**Key-ring carabiner with light and bottle opener**

**Who it is for**
- People who hang their keys on a belt loop or rucksack.
- They want one small thing that holds the keys, lights a keyhole and opens a bottle. It is not for climbing.

**What it must do**
- Hook one-handed over rings and cords up to 7 mm thick. The gate opens with 1.5 to 5 N at its end and shuts by itself from any position.
- Give white light for a keyhole at arm's length, only while pressed, with 1.5 to 4 N. A flat object in the pocket must not switch it on.
- Give at least 1 hour of light, in short flashes, per set of batteries.
- Open standard 26 mm crown caps (6 mm high, on a 26.5 mm bead). A stubborn cap takes 250 N at its skirt; the hand should give no more than 60 N.

**Limits**
- Size: 90 x 45 x 12 mm at most.
- Mass: 30 g at most, with batteries.
- Hanging load: 100 N lengthwise, without permanent set.
- The fully open gate survives a 50 N squeeze at its end.
- Life: 7,000 gate openings and 7,000 flashes.
- Pocket lint and dust stay out of the light.
- The body has a bright colour that lasts among keys.
- The user can change the batteries, but only with a tool. US sale needs UL 4200A, including fasteners that stay captive.

**Making it**
- 100,000 a year, by a maker of small metal and plastic goods.
- Dies and moulds pay, but moulds open in a straight line, without moving cores.
- Assembly is by hand with simple jigs.

The designer's answer:

**Three jobs, three load cases**

The hanging load is 100 N between the ends of the window. The opener needs 250 N at the cap's skirt from at most 60 N of hand, so its lever must be better than 4 to 1. The open gate takes 50 N at its end, which its short hinge side multiplies. The light adds little load, but it sets the thickness.

**Where the lamp goes**

One choice is a torch tube along the spine with an AAA cell. The cell is 10.5 mm across. With two 1 mm walls it makes 12.5 mm, over the 12 mm limit, and its 1.5 V can't light a white LED without a circuit.

Flat coin cells in a round housing at one end do better. The LED needs about 3.2 V, so one 3 V cell is too few and two stand in series. Cells 20 mm across, centred between screw posts that start at radius 10.2 mm, would leave 1.8 mm before the LED's base at 11.8 mm. Its leads need 3 mm of straight length for forming. CR1616 cells, 16 mm across, fit.

The housing is 30 mm across. Its thickness adds up from the back: wall 1.2, lead and saddles 0.9, cells 3.2, switch space 3.1, button flange 0.8, wall 1.2 and raised pads 0.5, in all 10.9 mm.

**Opener at the far end**

A mouth in the middle of the spine would put its horn about 35 mm from the lamp's centre. With 13.3 mm between tooth and horn, that asks for 95 N by hand. At the narrow end the horn is 61 mm away, and 250 x 13.3 / 61 = 55 N is enough. The lamp end becomes the handle.

**A frame that carries everything**

The frame is some 4.5 cm³. That is 12 g in aluminium and 30 g in die-cast zinc, which is the whole mass allowance. Aluminium 6061-T6 also takes a dyed anodic coat, here red.

- Spine: 7.5 mm deep and 5 mm thick. A pull at most 24 mm off its centre gives 2.4 N·m over about 39 mm³, or 62 MPa.
- Lamp ring beside the window: this is weaker. When the pull settles near the hinge, 100 N x 21 mm over about 14 mm³ gives 150 MPa, against a yield near 275.
- Mouth: about 6.5 mm of metal lies between it and the window. The horn's 195 N x 17 mm over 29 mm³ gives 115 MPa. The notch root concentrates this to an estimated 190 MPa.

The lamp's hood needs a gap in the ring. It lies on the side away from the window, outside the path from hinge to spine, and it keeps the lamp from turning.

At this volume forging dies pay. They give the bevels and most of the steps; milling finishes the lamp seat, lug, nose and gate stop. The sides have 5 degrees of draft from a parting in the middle plane.

**A gate that closes from any angle**

The gate is an 8 mm aluminium bar, slotted at both ends to straddle a 2.2 mm lug and nose. A torsion spring round the rivet would compete with the cheeks: only 2.1 mm lies between slot and rivet seat on each side, and three coils of 0.7 mm wire take all of it. A compression spring in a 4.5 mm bore fits instead. It drives a small stainless pusher into a detent on the lug.

The detent is on the window side of the rivet, so the thrust turns the gate outward. The thrust line passes 3.4 mm from the rivet when shut and 1.9 mm when open. It never crosses, so there is no dead point. The spring's rate is about 4.7 N/mm. Fitted 3.4 mm short of its free length, it gives 16 N. Its thrust is inclined by 26 degrees, so the gate's end feels 16 / 0.90 x 3.4 / 28.5 = 2.1 N. The estimated peak is 2.7 N, falling to 1.8 N when fully open, plus up to 0.9 N of friction. At 45 degrees the spring is 10.8 mm long, 1.4 mm from solid.

The shut gate stops with a 45 degree slot floor under the nose. The open gate stops on a milled flat of the lamp ring, which ends about 6.5 mm from the rivet. A 50 N squeeze gives 50 x 28.5 / 6.5 = 220 N there and 170 N on the rivet.

**A switch without a circuit board**

One strip of 0.2 mm stainless spring steel does three things. Two arms press the cells' minus face. A tongue between them lifts the button. The tongue's finger stands 1.0 mm above the LED's cropped cathode lead and closes the circuit on it. The button's pip presses 4.5 mm from the bend and the contact point is 14.1 mm from it, so a rigid button would need only 0.3 mm of travel. With the silicone's give, lighting is estimated at 0.8 mm and 2.3 N. The cells' own resistance limits the current.

The studs on the button are drawn 0.05 mm below the pads. The tongue bows the crown up by an estimated 0.2 mm, so a flat object may push it back by about 0.15 mm, well short of lighting.

**Two shells on one lip**

The ABS shells sit on both faces of a 2.2 mm lip in the frame. Posts and hood stop 0.1 mm short of meeting, so three screws clamp the rims on the lip. The hood splits on the LED's axis, which lets both moulds open straight. The silicone button's flange is trapped under the front shell and covers its opening.

**Processes and bought parts**

- The gate is turned, bored and sawn, with straight slot floors.
- The brass rivet is cold headed, with a hollow tail that rolls over.
- The pusher is blanked; the contact comes from a progressive die, with its peg holes as pilots.
- The shells are injection moulded with drafted walls. The button is compression moulded, parted at its flange.
- LED, cells and 1.7 x 6 mm screws are bought.

**Order of assembly**

Spring and pusher go into the gate, the gate goes over the lug, and the rivet is rolled. The LED and cells go into the rear cover, and the frame is laid on it. Button and contact go into the front shell, whose pegs are heat-staked. The front shell is pressed down against the contact's arms, and the screws are driven from behind.

**Check against the brief**

- Size: met, 80.2 x 40.4 x 10.9 mm, including the LED's tip, against 90 x 45 x 12.
- Mass: met, 24 g of 30.
- 7 mm ring: met. There is 12.5 mm between nose and open gate, then about 10 mm between nose and window edge.
- Gate force and closing: met by calculation, 1.8 to 3.6 N with friction, within 1.5 to 5 N.
- 100 N hanging: met by calculation, 150 MPa at the weakest section against a yield near 275.
- Opener: hand force met, 55 N with the pull centred on the lamp, and within 60 N up to 5 mm nearer the mouth. Fit to be tried on capped bottles: tooth and horn are 14.4 mm apart, and span a 6 mm high cap when the frame tips by about 2 degrees. Strength to be tested, including the thin ring round the lamp that the hand holds.
- 50 N on the open gate: to be tested. It may leave a small mark on the stop.
- Light for a keyhole, button force and pocket safety: to be tested.
- One hour of light: to be tested. The cells' 55 mAh is rated at well under 1 mA, and they give less at about 25 mA. One hour needs 25 mAh of it in short flashes; if they give less, larger cells are needed.
- 7,000 cycles: to be tested, for contact and gate. The contact is estimated at 1,020 to 1,220 MPa under a hard press, above the 965 MPa minimum yield strength of full-hard 301 strip. It is therefore made of extra-hard 301 strip (temper EH of JIS G 4313), which yields at 1,275 MPa or more. That is only 4% above the estimate, and this strip is more likely to crack at the bends, so it must be tested through 7,000 hard presses. The gate spring's first coil is bent as the pusher tilts.
- Lint and dust: to be tested. There is no gasket.
- Lasting colour: to be tested. The opener's tooth will wear first.
- Batteries: the need for a tool is met. UL 4200A is missed, because the screws are not captive; they must be made so for US sale. The cover has only 0.95 mm under their heads, while their threads run about 5 mm into the posts. A screw and a seat that hold together until the thread is out have still to be worked out, and the model doesn't have them. The standard's abuse tests, such as drop and crush, and its warnings are open too.

Two more points stay open. The LED stands 2.8 mm out of its hood and can be scratched; if keys dull it, the hood must be made longer. Only 1.25 mm of metal lies between detent and rivet hole, because an 8 mm gate has no room for more; the 7,000 openings must prove it.

design.py (build123d, millimetres) builds the pieces and their assembly, and ends with product, the parts list, where each made piece names the folder of its shop programs. Its other words: bodies: what moves as one, the first standing still; joins: how the copies of a body hold; joints: a tree, each at 0 in the pose drawn; flexible: thin and springy; stops: copies that meet at the end of a range; loops: pins that close a linkage; followers: pushed along until they touch; springs: their two ends; order: each copy with the way it comes from, and how far; show: about six seconds of the product at work; stands: false if it is held, hung or bolted down; set: formed after fitting; along: threaded on before the wire is fixed; limbs: a latch, tab or flap that bends as part of its piece; carries: the load of its use; yearly: how many are made in a year; spec: the ratings, loads, sizes and flows of such a product; turn: leaves its place by turning.

FILE: design.py
"""Key-ring carabiner with LED light and bottle opener."""
from math import atan, copysign, cos, degrees, radians, sin, tan

from build123d import *


# Gate: u runs along it from the rivet, v points away from the window
PIVOT, GATE_ANGLE = (16.2, 18.8), -6
GATE_D, GATE_TAIL, GATE_TIP, GATE_END_R = 8, -4, 28.5, 2
GATE_V = -0.5  # the bar's axis, beside the rivet
SWING, STOP_FROM, STOP_TO = 45, 3, 9  # until the bar lies on a milled flat of the lamp ring
SLOT_W, SLOT_FLOOR = 2.35, 4  # leaves the tip 0.7 of play to each side
NOSE_SLOT_W, LEAD_IN, LEAD_IN_END = 3.6, 0.5, -5.3  # passes the nose by 0.7 a side, and its chamfers catch 1.2
CATCH, CATCH_ANGLE = (27, -4.3), 45  # a point on the nose's slanted face, and its slope
BORE_D, BORE_FLOOR = 4.5, 20.1
RIVET_HOLE, RIVET_SEAT_D, RIVET_SEAT_Z = 2.6, 4, 3.3
RIVET_D, RIVET_HEAD_D, RIVET_BORE, RIVET_CURL = 2.5, 3.7, 1.8, 0.45
RIVET_HEAD_H, RIVET_DEEP = 0.7, 0.6
SPRING_D, SPRING_WIRE, SPRING_COILS, SPRING_FREE, SPRING_SEAT = 4.2, 0.7, 10.5, 16.7, 6.8
SPRING_FITTED = BORE_FLOOR - SPRING_SEAT
PUSHER_T, PUSHER_TIP_R, PUSHER_RISE = 1, 0.73, 30
COLLAR_W, COLLAR_L, TANG_W, TANG_L = 4.2, 1.2, 2.5, 2.2
GATE_PLACE = Pos(*PIVOT) * Rot(Z=GATE_ANGLE)


def on_gate(u, v):
    return tuple((GATE_PLACE * Pos(u, v)).position)[:2]


def on_open_gate(u, inward=0):
    """A point on the window side of the fully open gate, or so far inside it."""
    return tuple((GATE_PLACE * Rot(Z=-SWING) * Pos(u, GATE_V - GATE_D / 2 + inward)).position)[:2]


def polar(r, angle, start=(0, 0)):
    return start[0] + r * cos(radians(angle)), start[1] + r * sin(radians(angle))


def catch_u(v):
    return CATCH[0] - (v - CATCH[1]) / tan(radians(CATCH_ANGLE))


CATCH_LINE = [(catch_u(v), v) for v in (4, -7)]  # where nose and slot floor meet, run out past both

# Frame: its origin is the lamp's centre
FRAME_T, RING_T, WEB_T = 5, 3.4, 2.2  # land; lamp ring; lug, nose and lip
FORGE_DRAFT, BEVEL, LAND_END_SLOPE = 5, 0.8, 35
STOCK, BORE_STOCK, SKIM = 0.5, 1.5, 0.4  # left by the forge for the mill
SEAT_D, SEAT_BEVEL_D = 30.3, 33.2
LIP_D = 28
LUG_STEP_AT, LUG_STEP_R, NOSE_STEP = (17.5, 24), 10.5, 29.3
NOSE_FIELD = 12  # a square that takes in the whole nose
LUG_FRONT, LUG_TOP, LUG_UNDER = 3.3, 3.2, -4.6
DETENT, DETENT_R, DETENT_RISE, DETENT_FALL, DETENT_LIP = (1.2, -3.2), 0.75, 35, 43, 1.4  # leaves 1.25 of metal at the rivet's hole
HOLLOW_AT, HOLLOW_R = (48.6, -10.1), 3.1  # hooks the tooth under the cap's skirt
OUTLINE = [  # corners: x, y, radius
    (-17.3, 27.7, 22), (-17.3, -17.5, 18),  # round the lamp
    (49.1, -14, 0.65), (44.6, -10.4, 2.6), (49.5, -3.8, 11), (58.4, -3.8, 5), (61.4, -8.6, 0.6),  # tooth to horn, for a 26 mm crown cap
    (62.7, -3, 24), (62.7, 14.6, 16),  # hook
    (*on_gate(catch_u(2.1) - STOCK, 2.1), 1.2), (*on_gate(catch_u(-5.6) - STOCK, -5.6), 1.2),  # nose
    (52.3, 8.6, 5), (54.4, 3.2, 1.5), (44.3, 0.6, 19), (38.9, -7, 1.5), (18.1, -8.1, 1.5),  # window
    (*on_open_gate(14.1, 0.8), 19.5), (*on_open_gate(1.2), 0.8),  # lamp ring, which stops the open gate
    (*on_gate(LUG_FRONT + STOCK, LUG_UNDER), 1.5), (*on_gate(LUG_FRONT + STOCK, LUG_TOP), 1.5),  # lug
]
THIN_RING = [(-20, 14.5), (-20, -20), (6.6, -20), (6.6, 0), (0, 5)]  # takes in the thin part of the lamp ring

# Lamp: +x is the way the LED shines
LAMP_ANGLE, LAMP_D = 213, 30
SHELL_H, WALL, DRAFT, RIM_R, COVE_R = 5.2, 1.2, 1, 0.7, 0.9
CEILING = SHELL_H - WALL
STUB_W, STUB_DEEP, STUB_H, STUB_DRAFT = 4, 0.5, 1.6, 5  # pocket for the stub of the mould's gate
HOOD_START, HOOD_END, HOOD_W, HOOD_R, HOOD_PLAY = 10.5, 17.6, 8, 1.2, 0.3
RELIEF, RELIEF_SLOPE, RELIEF_R, RELIEF_INNER_R = 0.5, 35, 14.1, 7.5
PAD_COUNT, PAD_PITCH = 4, 45
PAD = [(7.4, 1.4), (10.8, 3.7), (15, 2.7)]  # half a pad
BAND = [(1.8, 7.2), (1, 12), (3.7, 16), (16, 16)]  # half the band
NOTCH_COUNT, NOTCH_D, NOTCH_AT, NOTCH_DEEP = 7, 3.5, 15.9, 0.9
SCREW_D, SCREW_L, SCREW_HEAD_D, SCREW_HEAD_H = 1.7, 6, 3.2, 1.4
SCREW_CIRCLE, SCREW_FIRST, SCREW_COUNT, SCREW_SEAT = 24, 60, 3, -3.7
PILOT_D, CLEAR_D, HEAD_HOLE_D, BOSS_W, BOSS_Z = 1.35, 2, 3.5, 5.4, -2.75
POST_W, POST_INNER_R, POST_R = 3.6, 10.2, 13.65
DRAW = 0.1  # posts and hood stop so far short, so that the screws clamp the rims on the frame's lip
RIB_W, RIB_R, KEY_R, RIB_Z = 1.1, 8.2, 7.3, 2.1
CELL_D, CELL_H, CAN_H, POLE_D = 16, 1.6, 1.3, 13  # CR1616
CELL_COUNT, CELL_X, CELL_Z, CELL_PLAY, PLAY_UNDER = 2, -1, -3.1, 0.3, 0.15
CELL_TOP = CELL_Z + CELL_COUNT * CELL_H
CUP_TOP, CUP_STEP, CUP_GAP = 1.9, -3, 4.2
LED_D, LED_L, LED_FLANGE_D, LED_FLANGE_T, LED_X = 5, 8.6, 5.8, 1, 11.8  # 5 mm LED (T-1 3/4)
LEAD, LEAD_PITCH, LEAD_SLOT, LED_PLAY = 0.5, 2.54, 1.1, 0.1
CATHODE_END, ANODE_END, CRANK_FROM, CRANK_TO, CRANK_R = 8.6, -7, 8.3, 7.3, 0.75  # 3 stay straight at the epoxy
SADDLE_COUNT, SADDLE_PITCH, SADDLE_L = 3, 5, 10
BUTTON_D, BUTTON_PLAY, BUTTON_TOP, BUTTON_EDGE = 13, 0.4, 5.3, 0.5  # its studs stay below the pads
STUD_D, STUD_H, STUD_PITCH, STUD_RINGS = 1.6, 0.35, 2.3, 2
FLANGE_D, FLANGE_T, PIP_D, PIP_ROOT_D, GROOVE_W, GROOVE_H = 16, 0.8, 2, 6, 2.5, 0.3

# Contact: two arms press the cells; between them a tongue lifts the button, and its finger stands over the cathode lead
CONTACT_T, CONTACT_R, CONTACT_Z, ROOT_X, KNEE_X = 0.2, 0.8, 1.55, -5.5, 0.3  # the knee lies under the button's pip
TONGUE_SAG, CONTACT_GAP = 0.7, 1  # flat when free; 0.8 N at rest, 2.3 N to light
ARM_END, ARM_FREE = 1, 11  # 1.2 of spring: 1.5 N on the cells, and 1 N on the thinnest
FINGER_END, FINGER_W, LANE_W = 9.8, 1.4, 7.4
TONGUE = [(FINGER_END, FINGER_W / 2, 0.4), (-3, FINGER_W / 2, 3), (-7.7, 3.8, 1.9)]  # half outlines
ARM = [(-6, 7.3, 1.9), (ARM_END - 0.3, LANE_W / 2, 0.5), (ARM_END + 0.1, 5, 0.5), (-8.5, 9.4, 2)]
ROOT = [(-12.6, 3.8, 1), (-12.6, 2.2, 0.3), (-9.8, 2.2, 0.6)]
PEG_X, PEG_PITCH, PEG_D, PEG_HOLE, PEG_HEAD_D, PEG_HEAD_H = -10, 8.8, 1.5, 1.6, 3, 1
KNEE_Z, CATHODE_TOP = CONTACT_Z - TONGUE_SAG, (LEAD_PITCH + LEAD) / 2
TONGUE_SLOPE = TONGUE_SAG / (KNEE_X - ROOT_X)
FINGER_SLOPE = (CATHODE_TOP + CONTACT_GAP - KNEE_Z) / (CATHODE_END - KNEE_X)
ARM_SLOPE = (CONTACT_Z - CELL_TOP) / (ARM_END - ROOT_X)

LIFT = Pos(Z=SHELL_H)
LAMP_PLACE = Rot(Z=LAMP_ANGLE)
GATE, LAMP = LIFT * GATE_PLACE, LIFT * LAMP_PLACE


def rounded(corners):
    """A face from corners (x, y, radius)."""
    with BuildSketch() as face:
        with BuildLine():
            FilletPolyline([c[:2] for c in corners], radius=[c[2] for c in corners], close=True)
        make_face()
    return face.sketch


def mirrored(half):
    """The corners of a whole outline, from those of its upper half."""
    return half + [(x, -y, *radius) for x, y, *radius in reversed(half)]


def inset(corners, by):
    """The corners of an anticlockwise outline, moved inward."""
    points, moved = [Vector(c[:2]) for c in corners], []
    for before, here, after, corner in zip(points[-1:] + points, points, points[1:] + points, corners):
        a, b = (here - before).normalized(), (after - here).normalized()
        here += (a + b).rotate(Axis.Z, 90) * (by / (1 + a.dot(b)))
        moved.append((here.X, here.Y, max(corner[2] - copysign(by, a.cross(b).Z), 0.1)))
    return moved


def lug_profile():
    """Corners (u, v) of the lug's end, from the top down: the eye, the detent's vee and its lip."""
    half, middle = (DETENT_RISE + DETENT_FALL) / 2, (DETENT_RISE - DETENT_FALL) / 2
    root = polar(-DETENT_R / sin(radians(half)), middle, DETENT)
    eye = polar((LUG_FRONT - root[0]) / cos(radians(DETENT_RISE)), DETENT_RISE, root)
    lip = polar(DETENT_LIP, -DETENT_FALL, root)
    under = polar((lip[1] - LUG_UNDER + STOCK) / cos(radians(DETENT_FALL)), 270 - DETENT_FALL, lip)
    return [(LUG_FRONT, LUG_TOP + STOCK), eye, root, lip, under]


def frame_forging():
    with BuildPart() as forging:
        lean = RING_T / 2 * tan(radians(FORGE_DRAFT))
        levels = [(0, 0), (RING_T / 2, lean), (FRAME_T / 2, lean + BEVEL), (FRAME_T / 2 + SKIM, lean + BEVEL + SKIM * tan(radians(FORGE_DRAFT)))]
        loft([rounded(inset(OUTLINE, by)).moved(Pos(Z=z)) for z, by in levels], ruled=True)
        with BuildSketch(Plane.XY.offset(RING_T / 2)):  # the land stops short of the lamp ring and the nose
            Polygon(*THIN_RING, align=None)
            with Locations(GATE_PLACE * Pos(NOSE_STEP - lean, 0)):
                Rectangle(NOSE_FIELD, NOSE_FIELD, align=(Align.MAX, Align.CENTER))
        extrude(amount=FRAME_T / 2, taper=-LAND_END_SLOPE, mode=Mode.SUBTRACT)
        with BuildSketch(Plane.XZ):  # the pierced bore, with a wide bevel round it
            Polygon((0, 0), (LIP_D / 2 - BORE_STOCK, 0), (LIP_D / 2 - BORE_STOCK + 2 * lean, RING_T / 2), (SEAT_D / 2 - STOCK, RING_T / 2),
                    (SEAT_BEVEL_D / 2, FRAME_T / 2), (SEAT_BEVEL_D / 2 + SKIM, FRAME_T / 2 + SKIM), (0, FRAME_T), align=None)
        revolve(axis=Axis.Z, mode=Mode.SUBTRACT)
        mirror(about=Plane.XY)  # the rear face is like the front
        split(bisect_by=Plane.XY.offset(FRAME_T / 2), keep=Keep.BOTTOM)  # only the rear land has stock
    return forging.part


def make_frame():
    with BuildPart() as frame:
        add(frame_forging())
        split(bisect_by=Plane.XY.offset(-FRAME_T / 2))  # the rear land is skimmed, as the datum of both cheeks
        with BuildSketch(mode=Mode.PRIVATE) as faces:  # lamp seat, and the cheeks of lug and nose
            Circle(SEAT_D / 2)
            with Locations(LUG_STEP_AT):
                Circle(LUG_STEP_R)
            with Locations(GATE_PLACE * Pos(NOSE_STEP, 0)):
                Rectangle(NOSE_FIELD, NOSE_FIELD, align=(Align.MAX, Align.CENTER))
        for side in (1, -1):
            extrude(faces.sketch.moved(Pos(Z=side * WEB_T / 2)), FRAME_T, dir=(0, 0, side), mode=Mode.SUBTRACT)
        top, eye, root, lip, under = lug_profile()
        with BuildSketch():  # bore of the lip, the gate's open stop, hollow of the tooth, gap for the hood, hinge hole, and the ends of lug and nose
            Circle(LIP_D / 2)
            with Locations(Pos(*on_open_gate(STOP_FROM)) * Rot(Z=GATE_ANGLE - SWING)):
                SlotCenterPoint(((STOP_TO - STOP_FROM) / 2, DETENT_R), (0, DETENT_R), 2 * DETENT_R)
            with Locations(HOLLOW_AT):
                Circle(HOLLOW_R)
            with Locations(LAMP_PLACE):
                Rectangle(LAMP_D, HOOD_W + HOOD_PLAY, align=(Align.MIN, Align.CENTER))
            with Locations(GATE_PLACE):
                Circle(RIVET_HOLE / 2)
                add(rounded([(*top, 0), (*eye, 0), (*root, DETENT_R), (*lip, 0), (*under, 0), (2 * LUG_FRONT, under[1], 0), (2 * LUG_FRONT, top[1], 0)]))
                Polygon(*CATCH_LINE, (CATCH_LINE[0][0], CATCH_LINE[1][1]), align=None)
        extrude(amount=FRAME_T, both=True, mode=Mode.SUBTRACT)
        end = (*on_gate(catch_u(LEAD_IN_END), LEAD_IN_END), 0)
        with BuildSketch(Plane(end, x_dir=(0, 0, 1), z_dir=(*polar(1, GATE_ANGLE + 180 - CATCH_ANGLE), 0))):  # lead-in on both cheeks of the nose
            with GridLocations(WEB_T, 0, 2, 1):
                RegularPolygon(LEAD_IN, 4)
        extrude(amount=NOSE_FIELD, mode=Mode.SUBTRACT)
    return frame.part


def make_gate():
    with BuildPart() as gate:
        with Locations(((GATE_TAIL + GATE_TIP) / 2, GATE_V)):
            Cylinder(GATE_D / 2, GATE_TIP - GATE_TAIL, rotation=(0, 90, 0))
        fillet(gate.edges().filter_by(GeomType.CIRCLE), GATE_END_R)
        with BuildSketch(Plane.YZ.offset(BORE_FLOOR)):
            with Locations((GATE_V, 0)):
                Circle(BORE_D / 2)
        extrude(amount=GATE_TAIL - BORE_FLOOR, mode=Mode.SUBTRACT)
        with BuildSketch():  # slot for the lug
            with Locations((SLOT_FLOOR, 0)):
                Rectangle(2 * GATE_D, 2 * GATE_D, align=(Align.MAX, Align.CENTER))
        extrude(amount=SLOT_W / 2, both=True, mode=Mode.SUBTRACT)
        with BuildSketch():  # slot for the nose; its slanted floor stops the shut gate
            Polygon(*CATCH_LINE, (CATCH_LINE[1][0], CATCH_LINE[0][1]), align=None)
        extrude(amount=NOSE_SLOT_W / 2, both=True, mode=Mode.SUBTRACT)
        with Locations(Plane.XY.offset(GATE_D / 2), Plane.YX.offset(GATE_D / 2)):
            CounterBoreHole(RIVET_HOLE / 2, RIVET_SEAT_D / 2, GATE_D / 2 - RIVET_SEAT_Z, GATE_D / 2)
    return gate.part


def make_rivet():
    z, r = RIVET_SEAT_Z, RIVET_HEAD_D / 2
    with BuildPart() as rivet:
        with BuildSketch(Plane.XZ):
            with BuildLine():
                Polyline((r, z), (RIVET_D / 2, z), (RIVET_D / 2, -z), (r, -z), (r, -z - RIVET_HEAD_H / 3))
                TangentArc((0, -z - RIVET_HEAD_H), (r, -z - RIVET_HEAD_H / 3), tangent=(1, 0))
                Polyline((0, -z - RIVET_HEAD_H), (0, z - RIVET_DEEP), (RIVET_BORE / 2, z - RIVET_DEEP), (RIVET_BORE / 2, z))
                ThreePointArc((RIVET_BORE / 2, z), ((r + RIVET_BORE / 2) / 2, z + RIVET_CURL), (r, z))  # rolled tail
            make_face()
        revolve(axis=Axis.Z)
    return rivet.part


def make_spring():
    with BuildPart() as spring:
        with BuildSketch():
            Circle(SPRING_D / 2)
            Circle(SPRING_D / 2 - SPRING_WIRE, mode=Mode.SUBTRACT)
        extrude(amount=SPRING_FITTED)
    return spring.part


def pusher_outline():
    """Corners (x, y, radius) about the middle of the spring's seat: tang, collar, and the finger that rocks in the detent."""
    tip = polar(-PUSHER_TIP_R, PUSHER_RISE, (DETENT[0] - SPRING_SEAT, DETENT[1] - GATE_V))
    upper, lower = polar(PUSHER_TIP_R, PUSHER_RISE + 90, tip), polar(PUSHER_TIP_R, PUSHER_RISE - 90, tip)
    roots = [polar((-COLLAR_L - p[0]) / cos(radians(PUSHER_RISE)), PUSHER_RISE, p) for p in (upper, lower)]
    side = [(TANG_L, TANG_W / 2 - 0.4, 0.5), (0, TANG_W / 2, 0.2), (0, COLLAR_W / 2, 0.3), (-COLLAR_L, COLLAR_W / 2 - 0.2, 0.4)]
    finger = [(*roots[0], 0.3), (*upper, PUSHER_TIP_R - 0.02), (*lower, PUSHER_TIP_R - 0.02), (*roots[1], 0.3)]
    return side + finger + [(x, -y, r) for x, y, r in reversed(side)]


def make_pusher():
    with BuildPart() as pusher:
        with BuildSketch():
            add(rounded(pusher_outline()))
        extrude(amount=PUSHER_T / 2, both=True)
    return pusher.part


def screw_places():
    return PolarLocations(SCREW_CIRCLE / 2, SCREW_COUNT, SCREW_FIRST)


def shell_disc(top):
    with BuildPart() as disc:
        with BuildSketch(Plane.XY.offset(WEB_T / 2)):
            Circle(LAMP_D / 2)
        extrude(amount=top - WEB_T / 2, taper=DRAFT)
        fillet(disc.edges().sort_by(Axis.Z)[-1], RIM_R)
    return disc.part


def shell_outside(hood_top):
    """Disc and hood of either shell, solid, with the outer face up."""
    with BuildPart() as outside:
        add(shell_disc(SHELL_H))
        with BuildPart() as hood:
            with BuildSketch(Plane.XY.offset(WEB_T / 2)) as plan:
                with Locations((HOOD_END, 0)):
                    RectangleRounded(HOOD_END - HOOD_START, HOOD_W, HOOD_R, align=(Align.MAX, Align.CENTER))
            extrude(amount=hood_top - WEB_T / 2, taper=DRAFT)
            fillet(hood.edges().group_by(Axis.Z)[-1], RELIEF)
            extrude(plan.sketch, (DRAW - WEB_T) / 2)
    return outside.part


def shell_room():
    """The hollow of either shell: the disc's inside, less three cross walls that hold the LED."""
    pockets = [  # from, to, width: the leads' slot, the flange's groove, the hollow round the lens
        (HOOD_START - WALL, LED_X + LED_FLANGE_T, LEAD_SLOT),
        (LED_X - LED_PLAY, LED_X + LED_FLANGE_T + LED_PLAY, LED_FLANGE_D + 2 * LED_PLAY),
        (HOOD_END - 3 * WALL, HOOD_END - WALL, HOOD_W - 2 * WALL),
    ]
    with BuildPart() as room:
        with BuildSketch():
            Circle(LAMP_D / 2 - WALL)
        extrude(amount=CEILING, taper=DRAFT)
        fillet(room.edges().sort_by(Axis.Z)[-1], COVE_R)
        with BuildSketch():
            with Locations((HOOD_START, 0)):
                Rectangle(HOOD_W, HOOD_W, align=(Align.MIN, Align.CENTER))
        extrude(amount=CEILING, taper=-DRAFT, mode=Mode.SUBTRACT)
        for start, end, width in pockets:
            with BuildSketch():
                with Locations((start, 0)):
                    Rectangle(end - start, width, align=(Align.MIN, Align.CENTER))
            extrude(amount=CEILING, taper=DRAFT)
        with BuildSketch(Plane.YZ.offset(LED_X)):  # the two halves close round a 5 mm LED
            Circle(LED_D / 2 + LED_PLAY)
        extrude(amount=LED_L)
    return room.part


def stub_pocket():
    """In the foot of either rim, opposite the hood. The mould's gate enters under its roof, above the wall of the frame's seat."""
    with BuildPart() as pocket:
        with BuildSketch(Plane.XY.offset(WEB_T / 2)):
            with Locations((STUB_DEEP - LAMP_D / 2, 0)):
                Rectangle(STUB_W, STUB_W, align=(Align.MAX, Align.CENTER))
        extrude(amount=STUB_H, taper=STUB_DRAFT)
    return pocket.part


def front_outside():
    with BuildPart() as outside:
        add(shell_outside(SHELL_H + RELIEF))
        with BuildPart():  # the band runs out flush with the rim, and into the hood
            with BuildSketch(Plane.XY.offset(SHELL_H)) as plan:
                Polygon(*mirrored(BAND)[::-1], align=None)
                Circle(RELIEF_INNER_R, mode=Mode.SUBTRACT)
            extrude(amount=RELIEF, taper=RELIEF_SLOPE)
            extrude(plan.sketch, -RIM_R)
            add(shell_disc(SHELL_H + RELIEF), mode=Mode.INTERSECT)
        with BuildSketch(Plane.XY.offset(SHELL_H)):  # four pads
            with PolarLocations(0, PAD_COUNT, 180 - PAD_PITCH * (PAD_COUNT - 1) / 2, PAD_PITCH * PAD_COUNT):
                Polygon(*mirrored(PAD)[::-1], align=None)
            Circle(RELIEF_R, mode=Mode.INTERSECT)
            Circle(RELIEF_INNER_R, mode=Mode.SUBTRACT)
        extrude(amount=RELIEF, taper=RELIEF_SLOPE)
        with BuildSketch(Plane.XY.offset(SHELL_H - NOTCH_DEEP)):  # grip notches in the rim
            with PolarLocations(NOTCH_AT, NOTCH_COUNT, PAD_PITCH, NOTCH_COUNT * PAD_PITCH):
                Circle(NOTCH_D / 2)
        extrude(amount=2 * NOTCH_DEEP, taper=-3 * DRAFT, mode=Mode.SUBTRACT)
    return outside.part


def peg_places():
    return Locations((PEG_X, PEG_PITCH / 2), (PEG_X, -PEG_PITCH / 2))

def front_moulding(peg_l):
    with BuildPart() as shell:
        add(front_outside())
        add([shell_room(), stub_pocket()], mode=Mode.SUBTRACT)
        for reach, end, lean in [(LIP_D / 2, CEILING, -DRAFT / 2), (POST_R, BOSS_Z + DRAW, DRAFT / 2)]:
            with BuildSketch(Plane.XY.offset(WEB_T / 2)):  # screw posts, tied to the rim above the lip
                with screw_places():
                    Rectangle(2 * POST_W, POST_W)
                Circle(reach, mode=Mode.INTERSECT)
                Circle(POST_INNER_R, mode=Mode.SUBTRACT)
            extrude(amount=end - WEB_T / 2, taper=lean)
        with BuildSketch(Plane.XY.offset(CEILING)):  # ribs guide the button's flange; the long one keys it
            with PolarLocations(RIB_R, SCREW_COUNT, SCREW_FIRST):
                Rectangle(SCREW_CIRCLE / 2 - RIB_R, RIB_W, align=(Align.MIN, Align.CENTER))
            with Locations((-KEY_R, 0)):
                Rectangle(SCREW_CIRCLE / 2 - KEY_R, RIB_W, align=(Align.MAX, Align.CENTER))
        extrude(amount=RIB_Z - CEILING, taper=DRAFT / 2)
        with BuildSketch(Plane.XY.offset(CEILING)):  # seats for the contact
            with peg_places():
                Rectangle(PEG_HEAD_D, RIB_W)
                Rectangle(RIB_W, PEG_HEAD_D)
                Rectangle(POST_W, RIB_W, align=(Align.MAX, Align.CENTER))
        extrude(amount=CONTACT_Z + CONTACT_T - CEILING, taper=DRAFT / 2)
        with BuildSketch(Plane.XY.offset(CONTACT_Z + CONTACT_T)):
            with peg_places():
                Circle(PEG_D / 2)
        extrude(amount=-peg_l)
        with BuildSketch(Plane.XY.offset(BOSS_Z)):
            with screw_places():
                Circle(PILOT_D / 2)
        extrude(amount=CEILING - BOSS_Z, taper=DRAFT / 2, mode=Mode.SUBTRACT)
        with BuildSketch(Plane.XY.offset(CEILING)):
            Circle((BUTTON_D + BUTTON_PLAY) / 2)
        extrude(amount=WALL, taper=DRAFT, mode=Mode.SUBTRACT)
    return shell.part


def make_front_shell():
    with BuildPart() as shell:
        add(front_moulding(CONTACT_T))
        with BuildSketch(Plane.XY.offset(CONTACT_Z)):  # the pegs are heat-staked over the contact
            with peg_places():
                Circle(PEG_HEAD_D / 2)
        extrude(amount=-PEG_HEAD_H, taper=RELIEF_SLOPE)
    return shell.part


def head_recesses():
    with BuildPart() as recesses:
        with BuildSketch(Plane.XY.offset(SCREW_SEAT)):
            with screw_places():
                Circle(HEAD_HOLE_D / 2)
        extrude(amount=-SHELL_H - SCREW_SEAT, taper=-DRAFT)
    return recesses.part


def cell_cup():
    """The wall round two CR1616 cells. Its top stops the button; it is lower under the contact's root, and open at the leads and the far screw."""
    with BuildPart() as cup:
        with BuildSketch(Plane.XY.offset(-CEILING)):
            with Locations((CELL_X, 0)):
                Circle((CELL_D + CELL_PLAY) / 2 + RIB_W)
                Circle((CELL_D + CELL_PLAY) / 2, mode=Mode.SUBTRACT)
            Rectangle(LAMP_D, CUP_GAP, mode=Mode.SUBTRACT)
        extrude(amount=CEILING + CUP_TOP, taper=DRAFT / 2)
        with BuildSketch(Plane.XY.offset(CELL_TOP)):
            with Locations((CUP_STEP, 0)):
                Rectangle(LAMP_D, LAMP_D, align=(Align.MAX, Align.CENTER))
        extrude(amount=CEILING, taper=-DRAFT, mode=Mode.SUBTRACT)
    return cup.part


def make_rear_cover():
    with BuildPart() as cover:
        add(shell_outside(SHELL_H).mirror(Plane.XY))
        add([shell_room().mirror(Plane.XY), stub_pocket().mirror(Plane.XY)], mode=Mode.SUBTRACT)
        with BuildSketch(Plane.XY.offset(-CEILING)):  # screw bosses
            with screw_places():
                Rectangle(BOSS_W, BOSS_W)
            Circle(LIP_D / 2, mode=Mode.INTERSECT)
        extrude(amount=CEILING + BOSS_Z, taper=DRAFT)
        with BuildSketch(Plane.XY.offset(-CEILING)):  # saddles keep the cells from rocking on the anode lead, which stands proud of their notch
            with Locations((CELL_X, 0)), GridLocations(SADDLE_PITCH, 0, SADDLE_COUNT, 1):
                Rectangle(RIB_W, SADDLE_L)
        extrude(amount=CEILING + CELL_Z - PLAY_UNDER, taper=DRAFT)
        with Locations((CELL_X, 0, CELL_Z)):
            Box(CELL_D, LEAD_SLOT, 2 * LEAD, mode=Mode.SUBTRACT)
        add(cell_cup())
        with screw_places():
            Hole(CLEAR_D / 2, SHELL_H)
        add(head_recesses(), mode=Mode.SUBTRACT)
    return cover.part


def button_outside():
    with BuildPart() as outside:
        with BuildSketch(Plane.XY.offset(CEILING)):
            Circle(BUTTON_D / 2)
        extrude(amount=BUTTON_TOP - CEILING, taper=DRAFT)
        fillet(outside.edges().sort_by(Axis.Z)[-1], BUTTON_EDGE)
        ball = (STUD_D**2 / 4 + STUD_H**2) / (2 * STUD_H)
        rows = range(-STUD_RINGS, STUD_RINGS + 1)
        with Locations([(*polar(STUD_PITCH * j, 60, (STUD_PITCH * i, 0)), BUTTON_TOP + STUD_H - ball) for i in rows for j in rows if i + j in rows]):
            Sphere(ball)
    return outside.part


def make_button():
    under, pip_z = CEILING - FLANGE_T, CONTACT_Z + CONTACT_T + TONGUE_SLOPE * (ROOT_X + PIP_D / 2)
    with BuildPart() as button:
        add(button_outside())
        with BuildSketch(Plane.XY.offset(CEILING)):  # flange, notched for the shell's long rib
            Circle(FLANGE_D / 2)
            with Locations((BUTTON_PLAY / 2 - KEY_R, 0)):
                Rectangle(FLANGE_D, RIB_W + BUTTON_PLAY, align=(Align.MAX, Align.CENTER), mode=Mode.SUBTRACT)
        extrude(amount=-FLANGE_T)
        with Locations((0, 0, under)):  # groove over the contact's finger
            Box(FLANGE_D, GROOVE_W, 2 * GROOVE_H, align=(Align.MIN, Align.CENTER, Align.CENTER), mode=Mode.SUBTRACT)
        with Locations((0, 0, pip_z)):  # pip in the middle, on the contact's tongue; 70 Shore A
            Cone(PIP_D / 2, PIP_ROOT_D / 2, under + GROOVE_H - pip_z, align=(Align.CENTER, Align.CENTER, Align.MIN))
    return button.part


def make_contact():  # as fitted
    tongue = [(KNEE_X, KNEE_Z), (LED_X, KNEE_Z + FINGER_SLOPE * (LED_X - KNEE_X))]
    arm = [(LED_X, CONTACT_Z - ARM_SLOPE * (LED_X - ROOT_X))]
    with BuildPart() as contact:
        for lane, underside in [(-1, arm), (0, tongue), (1, arm)]:  # three bent lanes of strip, side by side
            with BuildLine(Plane.XZ):
                FilletPolyline((-LAMP_D / 2, CONTACT_Z), (ROOT_X, CONTACT_Z), *underside, radius=CONTACT_R + CONTACT_T)
            with BuildSketch(Plane.YZ.offset(-LAMP_D / 2)):
                with Locations((lane * LANE_W, CONTACT_Z + CONTACT_T / 2)):
                    Rectangle(LANE_W, CONTACT_T)
            sweep()
        with BuildSketch():
            add(rounded(mirrored(TONGUE + ARM + ROOT)))
            with peg_places():
                Circle(PEG_HOLE / 2, mode=Mode.SUBTRACT)
        extrude(amount=CEILING, both=True, mode=Mode.INTERSECT)
    return contact.part


def make_led():
    with BuildPart() as led:
        with BuildSketch():
            with BuildLine():
                Polyline((LED_L, 0), (0, 0), (0, LED_FLANGE_D / 2), (LED_FLANGE_T, LED_FLANGE_D / 2), (LED_FLANGE_T, LED_D / 2), (LED_L - LED_D / 2, LED_D / 2))
                RadiusArc((LED_L - LED_D / 2, LED_D / 2), (LED_L, 0), LED_D / 2)
            make_face()
        revolve(axis=Axis.X)
    return led.part


def make_cathode_lead():  # cropped short of the cells; the switch's fixed contact
    with BuildPart() as lead:
        with Locations((LED_X, 0, LEAD_PITCH / 2)):
            Box(LED_X - CATHODE_END, LEAD, LEAD, align=(Align.MAX, Align.CENTER, Align.CENTER))
    return lead.part


def make_anode_lead():  # cranked round the cells' rim to lie under the plus pole
    root, low = -LEAD_PITCH / 2, CELL_Z - LEAD / 2
    with BuildPart() as lead:
        with BuildLine(Plane.XZ):
            FilletPolyline((LED_X, root), (CRANK_FROM, root), (CRANK_TO, low), (ANODE_END, low), radius=CRANK_R)
        with BuildSketch(Plane.YZ.offset(LED_X)):
            with Locations((0, root)):
                Rectangle(LEAD, LEAD)
        sweep()
    return lead.part


def make_cell():  # the can, which is plus
    with BuildPart() as can:
        with Locations((0, 0, CAN_H / 2)):
            Cylinder(CELL_D / 2, CAN_H)
        fillet(can.edges().filter_by(GeomType.CIRCLE), 0.4)
    return can.part


def make_cell_pole():  # minus; the gasket that parts it from the can is left out
    with BuildPart() as pole:
        with BuildSketch(Plane.XY.offset(CAN_H)):
            Circle(POLE_D / 2)
        extrude(amount=CELL_H - CAN_H)
        fillet(pole.edges().sort_by(Axis.Z)[-1], 0.15)
    return pole.part


def make_screw():
    with BuildPart() as screw:
        with BuildSketch(Plane.XZ):
            Polygon((0, -SCREW_L), (0.15, -SCREW_L), (SCREW_D / 2, 0.8 * SCREW_D - SCREW_L), (SCREW_D / 2, 0),
                    (SCREW_HEAD_D / 2, 0), (SCREW_HEAD_D / 2, SCREW_HEAD_H), (0, SCREW_HEAD_H), align=None)
        revolve(axis=Axis.Z)
        fillet(screw.edges().sort_by(Axis.Z)[-1], 0.55)
        with BuildSketch(Plane.XY.offset(SCREW_HEAD_H)):  # cross recess
            Rectangle(1.8, 0.45)
            Rectangle(0.45, 1.8)
        extrude(amount=-0.9, mode=Mode.SUBTRACT)
    return screw.part


if __name__ == "__main__":
    cell, pole, screw = make_cell(), make_cell_pole(), make_screw()
    stack = [LAMP * Pos(CELL_X, 0, CELL_Z + k * CELL_H) for k in range(CELL_COUNT)]
    assembly = Compound(children=[
        LIFT * make_frame(),  # Frame-1
        GATE * make_gate(),  # Gate-1
        GATE * make_rivet(),  # Rivet-1
        GATE * Pos(SPRING_SEAT, GATE_V) * Rot(Y=90) * make_spring(),  # Gate spring-1
        GATE * Pos(SPRING_SEAT, GATE_V) * make_pusher(),  # Pusher-1
        LAMP * make_front_shell(),  # Front shell-1
        LAMP * make_rear_cover(),  # Rear cover-1
        LAMP * make_button(),  # Button-1
        LAMP * make_contact(),  # Contact-1
        LAMP * Pos(LED_X, 0) * make_led(),  # LED-1
        LAMP * make_cathode_lead(),  # Cathode lead-1
        LAMP * make_anode_lead(),  # Anode lead-1
        *[place * cell for place in stack],  # Cell
        *[place * pole for place in stack],  # Cell pole
        *[LAMP * place * Pos(Z=SCREW_SEAT) * Rot(X=180) * screw for place in screw_places()],  # Screw
    ])


def point(place, *xyz):
    return list((place * Pos(*xyz)).position)


def way(angle, length=1):
    return [*polar(length, angle), 0]


HAND, CAP_PULL = 50, 250
TOOTH, HORN = (47.7, -13.1), (61, -7.5)  # under the cap's skirt, and on its top
LED = "white LED 5 mm, 3.2 V 30 mA, leads cropped and formed"  # one part with both leads; the cells' own resistance limits its current
CELL = "lithium coin cell CR1616, 3 V, 0.055 Ah"
CONTACT_ANGLE = degrees(atan(CONTACT_GAP / (CATHODE_END - ROOT_X)))
STROKE = (-PIP_D / 2 - ROOT_X) * tan(radians(CONTACT_ANGLE))
product = {
    "name": "Carabiner with LED light and bottle opener",
    "yearly": 100000,
    "pieces": {
        "Frame": {"folder": "frame", "material": "aluminium 6061-T6", "finish": "#cc1f26 anodised aluminium"},
        "Gate": {"folder": "gate", "material": "aluminium 6061-T6", "finish": "#141414 anodised aluminium"},
        "Rivet": {"folder": "rivet", "material": "brass C260", "finish": "brass", "set": True},
        "Gate spring": {"folder": "gate_spring", "material": "stainless spring steel 301", "finish": "stainless steel"},
        "Pusher": {"folder": "pusher", "material": "stainless steel 304", "finish": "stainless steel"},
        "Front shell": {"folder": "front_shell", "material": "ABS", "finish": "#262626 plastic", "set": True},
        "Rear cover": {"folder": "rear_cover", "material": "ABS", "finish": "#262626 plastic"},
        "Button": {"folder": "button", "material": "silicone", "finish": "black rubber"},
        "Contact": {"folder": "contact", "material": "stainless spring steel 301 extra hard", "finish": "stainless steel", "flexible": True},
        "LED": {"bought": LED, "material": "epoxy", "finish": "clear", "grams": 0.2},
        "Cathode lead": {"bought": LED, "material": "tinned steel", "finish": "steel", "grams": 0.006},
        "Anode lead": {"bought": LED, "material": "tinned steel", "finish": "steel", "grams": 0.04},
        "Cell": {"bought": CELL, "material": "nickel steel can with filling", "finish": "steel", "grams": 0.85},
        "Cell pole": {"bought": CELL, "material": "stainless steel", "finish": "stainless steel", "grams": 0.3},
        "Screw": {"bought": f"TAPPING {SCREW_D}x{SCREW_L}", "finish": "blackened steel"},
    },
    "bodies": {"frame": ["Frame-1"], "gate": ["Gate-1", "Rivet-1", "Gate spring-1"], "pusher": ["Pusher-1"], "button": ["Button-1"]},
    "joins": [["Rivet-1", "Gate-1", "stake"], ["Front shell-1", "Contact-1", "stake"]],
    "joints": [
        {"name": "gate", "type": "hinge", "on": "frame", "moves": "gate", "at": point(GATE, 0, 0), "axis": [0, 0, -1], "range": [0, SWING]},
        # no pin: the spring keeps the finger in an open vee, where it rocks through 62 degrees
        {"name": "pusher", "type": "hinge", "on": "frame", "moves": "pusher", "at": point(GATE, *DETENT), "axis": [0, 0, -1]},
        # the tongue returns it; past contact the finger wipes on the lead for 0.5 more, until the tongue's knee lands on the cell
        {"name": "button", "type": "slide", "on": "frame", "moves": "button", "at": point(LAMP, 0, 0, CEILING), "axis": [0, 0, -1], "range": [0, STROKE]},
    ],
    "limbs": [{"name": "contact", "of": "Contact-1", "box": [[ROOT_X, -LANE_W / 2, CELL_TOP], [LED_X, LANE_W / 2, CEILING]],
               "at": point(LAMP, ROOT_X, 0, CONTACT_Z), "axis": way(LAMP_ANGLE + 90), "range": [0, CONTACT_ANGLE]}],
    # no pin in a slot: the pusher's collar slides and tilts in the gate's bore
    "loops": [{"between": ["gate", "pusher"], "type": "slot", "at": point(GATE, SPRING_SEAT, GATE_V), "axis": [0, 0, 1], "along": way(GATE_ANGLE)}],
    "followers": [{"joint": "contact", "between": ["contact", "Button-1"], "toward": -1}],
    "stops": [
        {"joint": "gate", "at": 0, "between": ["Gate-1", "Frame-1"]},
        {"joint": "gate", "at": SWING, "between": ["Gate-1", "Frame-1"]},
        {"joint": "button", "at": 0, "between": ["Button-1", "Front shell-1"]},
        {"joint": "contact", "at": CONTACT_ANGLE, "between": ["contact", "Cathode lead-1"]},
    ],
    "springs": [{"copy": "Gate spring-1", "from": ["pusher", point(GATE, SPRING_SEAT, GATE_V)], "to": ["gate", point(GATE, BORE_FLOOR, GATE_V)]}],
    "order": [
        {"put": ["Frame-1"]},
        {"group": "gate", "steps": [
            {"put": ["Gate-1"]},
            {"put": ["Gate spring-1"], "from": way(GATE_ANGLE + 180), "travel": 25},
            {"put": ["Pusher-1"], "from": way(GATE_ANGLE + 180), "travel": 15}]},
        # the free spring holds the pusher 3.4 further out, and is squeezed as the gate is brought to the hole
        {"put": ["@gate"], "turn": {"at": point(GATE, *DETENT), "axis": [0, 0, -1], "angle": 32}, "path": [way(GATE_ANGLE + 15, 7.3), [0, 0, 12]]},
        {"put": ["Rivet-1"], "from": [0, 0, -1], "travel": 12},
        {"group": "rear", "steps": [
            {"put": ["Rear cover-1"]},
            {"put": ["LED-1", "Cathode lead-1", "Anode lead-1"], "from": [0, 0, 1], "travel": 10},
            *[{"put": [f"Cell-{k}", f"Cell pole-{k}"], "from": [0, 0, 1], "travel": 10} for k in (1, 2)]]},
        {"put": ["@rear"], "from": [0, 0, -1], "travel": 10},
        {"group": "front", "steps": [
            {"put": ["Front shell-1"]},
            {"put": ["Button-1"], "from": [0, 0, -1], "travel": 10},
            {"put": ["Contact-1"], "from": [0, 0, -1], "travel": 10}]},
        # the contact's arms hold the shell 1.2 off until it is pressed down
        {"put": ["@front"], "from": [0, 0, 1], "travel": 10},
        {"put": ["Screw-1", "Screw-2", "Screw-3"], "from": [0, 0, -1], "travel": 10},
    ],
    "show": [
        {"move": {"gate": SWING}, "seconds": 1.2}, {"move": {"gate": 0}, "seconds": 0.5},
        {"move": {"button": STROKE}, "seconds": 0.6}, {"light": True, "seconds": 2},
        {"light": False, "seconds": 0.1}, {"move": {"button": 0}, "seconds": 0.4},
        {"move": {"gate": SWING}, "seconds": 0.8}, {"move": {"gate": 0}, "seconds": 0.4},
    ],
    # a pull between the two ends of the window, through the spine; lamp and gate take none of it
    "carries": [{"on": ["Frame-1"], "newtons": 100, "way": [1, 0, 0]}],
    "stands": False,
    "spec": {"size": [80, 40, 11], "grams": 24, "volts": 6,
             "loads": [{"on": "Frame-1", "newtons": CAP_PULL, "way": [0, -1, 0], "at": point(LIFT, *TOOTH)},
                       {"on": "Frame-1", "newtons": CAP_PULL - HAND, "way": [0, 1, 0], "at": point(LIFT, *HORN)},
                       {"joint": "gate", "newtons": HAND}]},
}
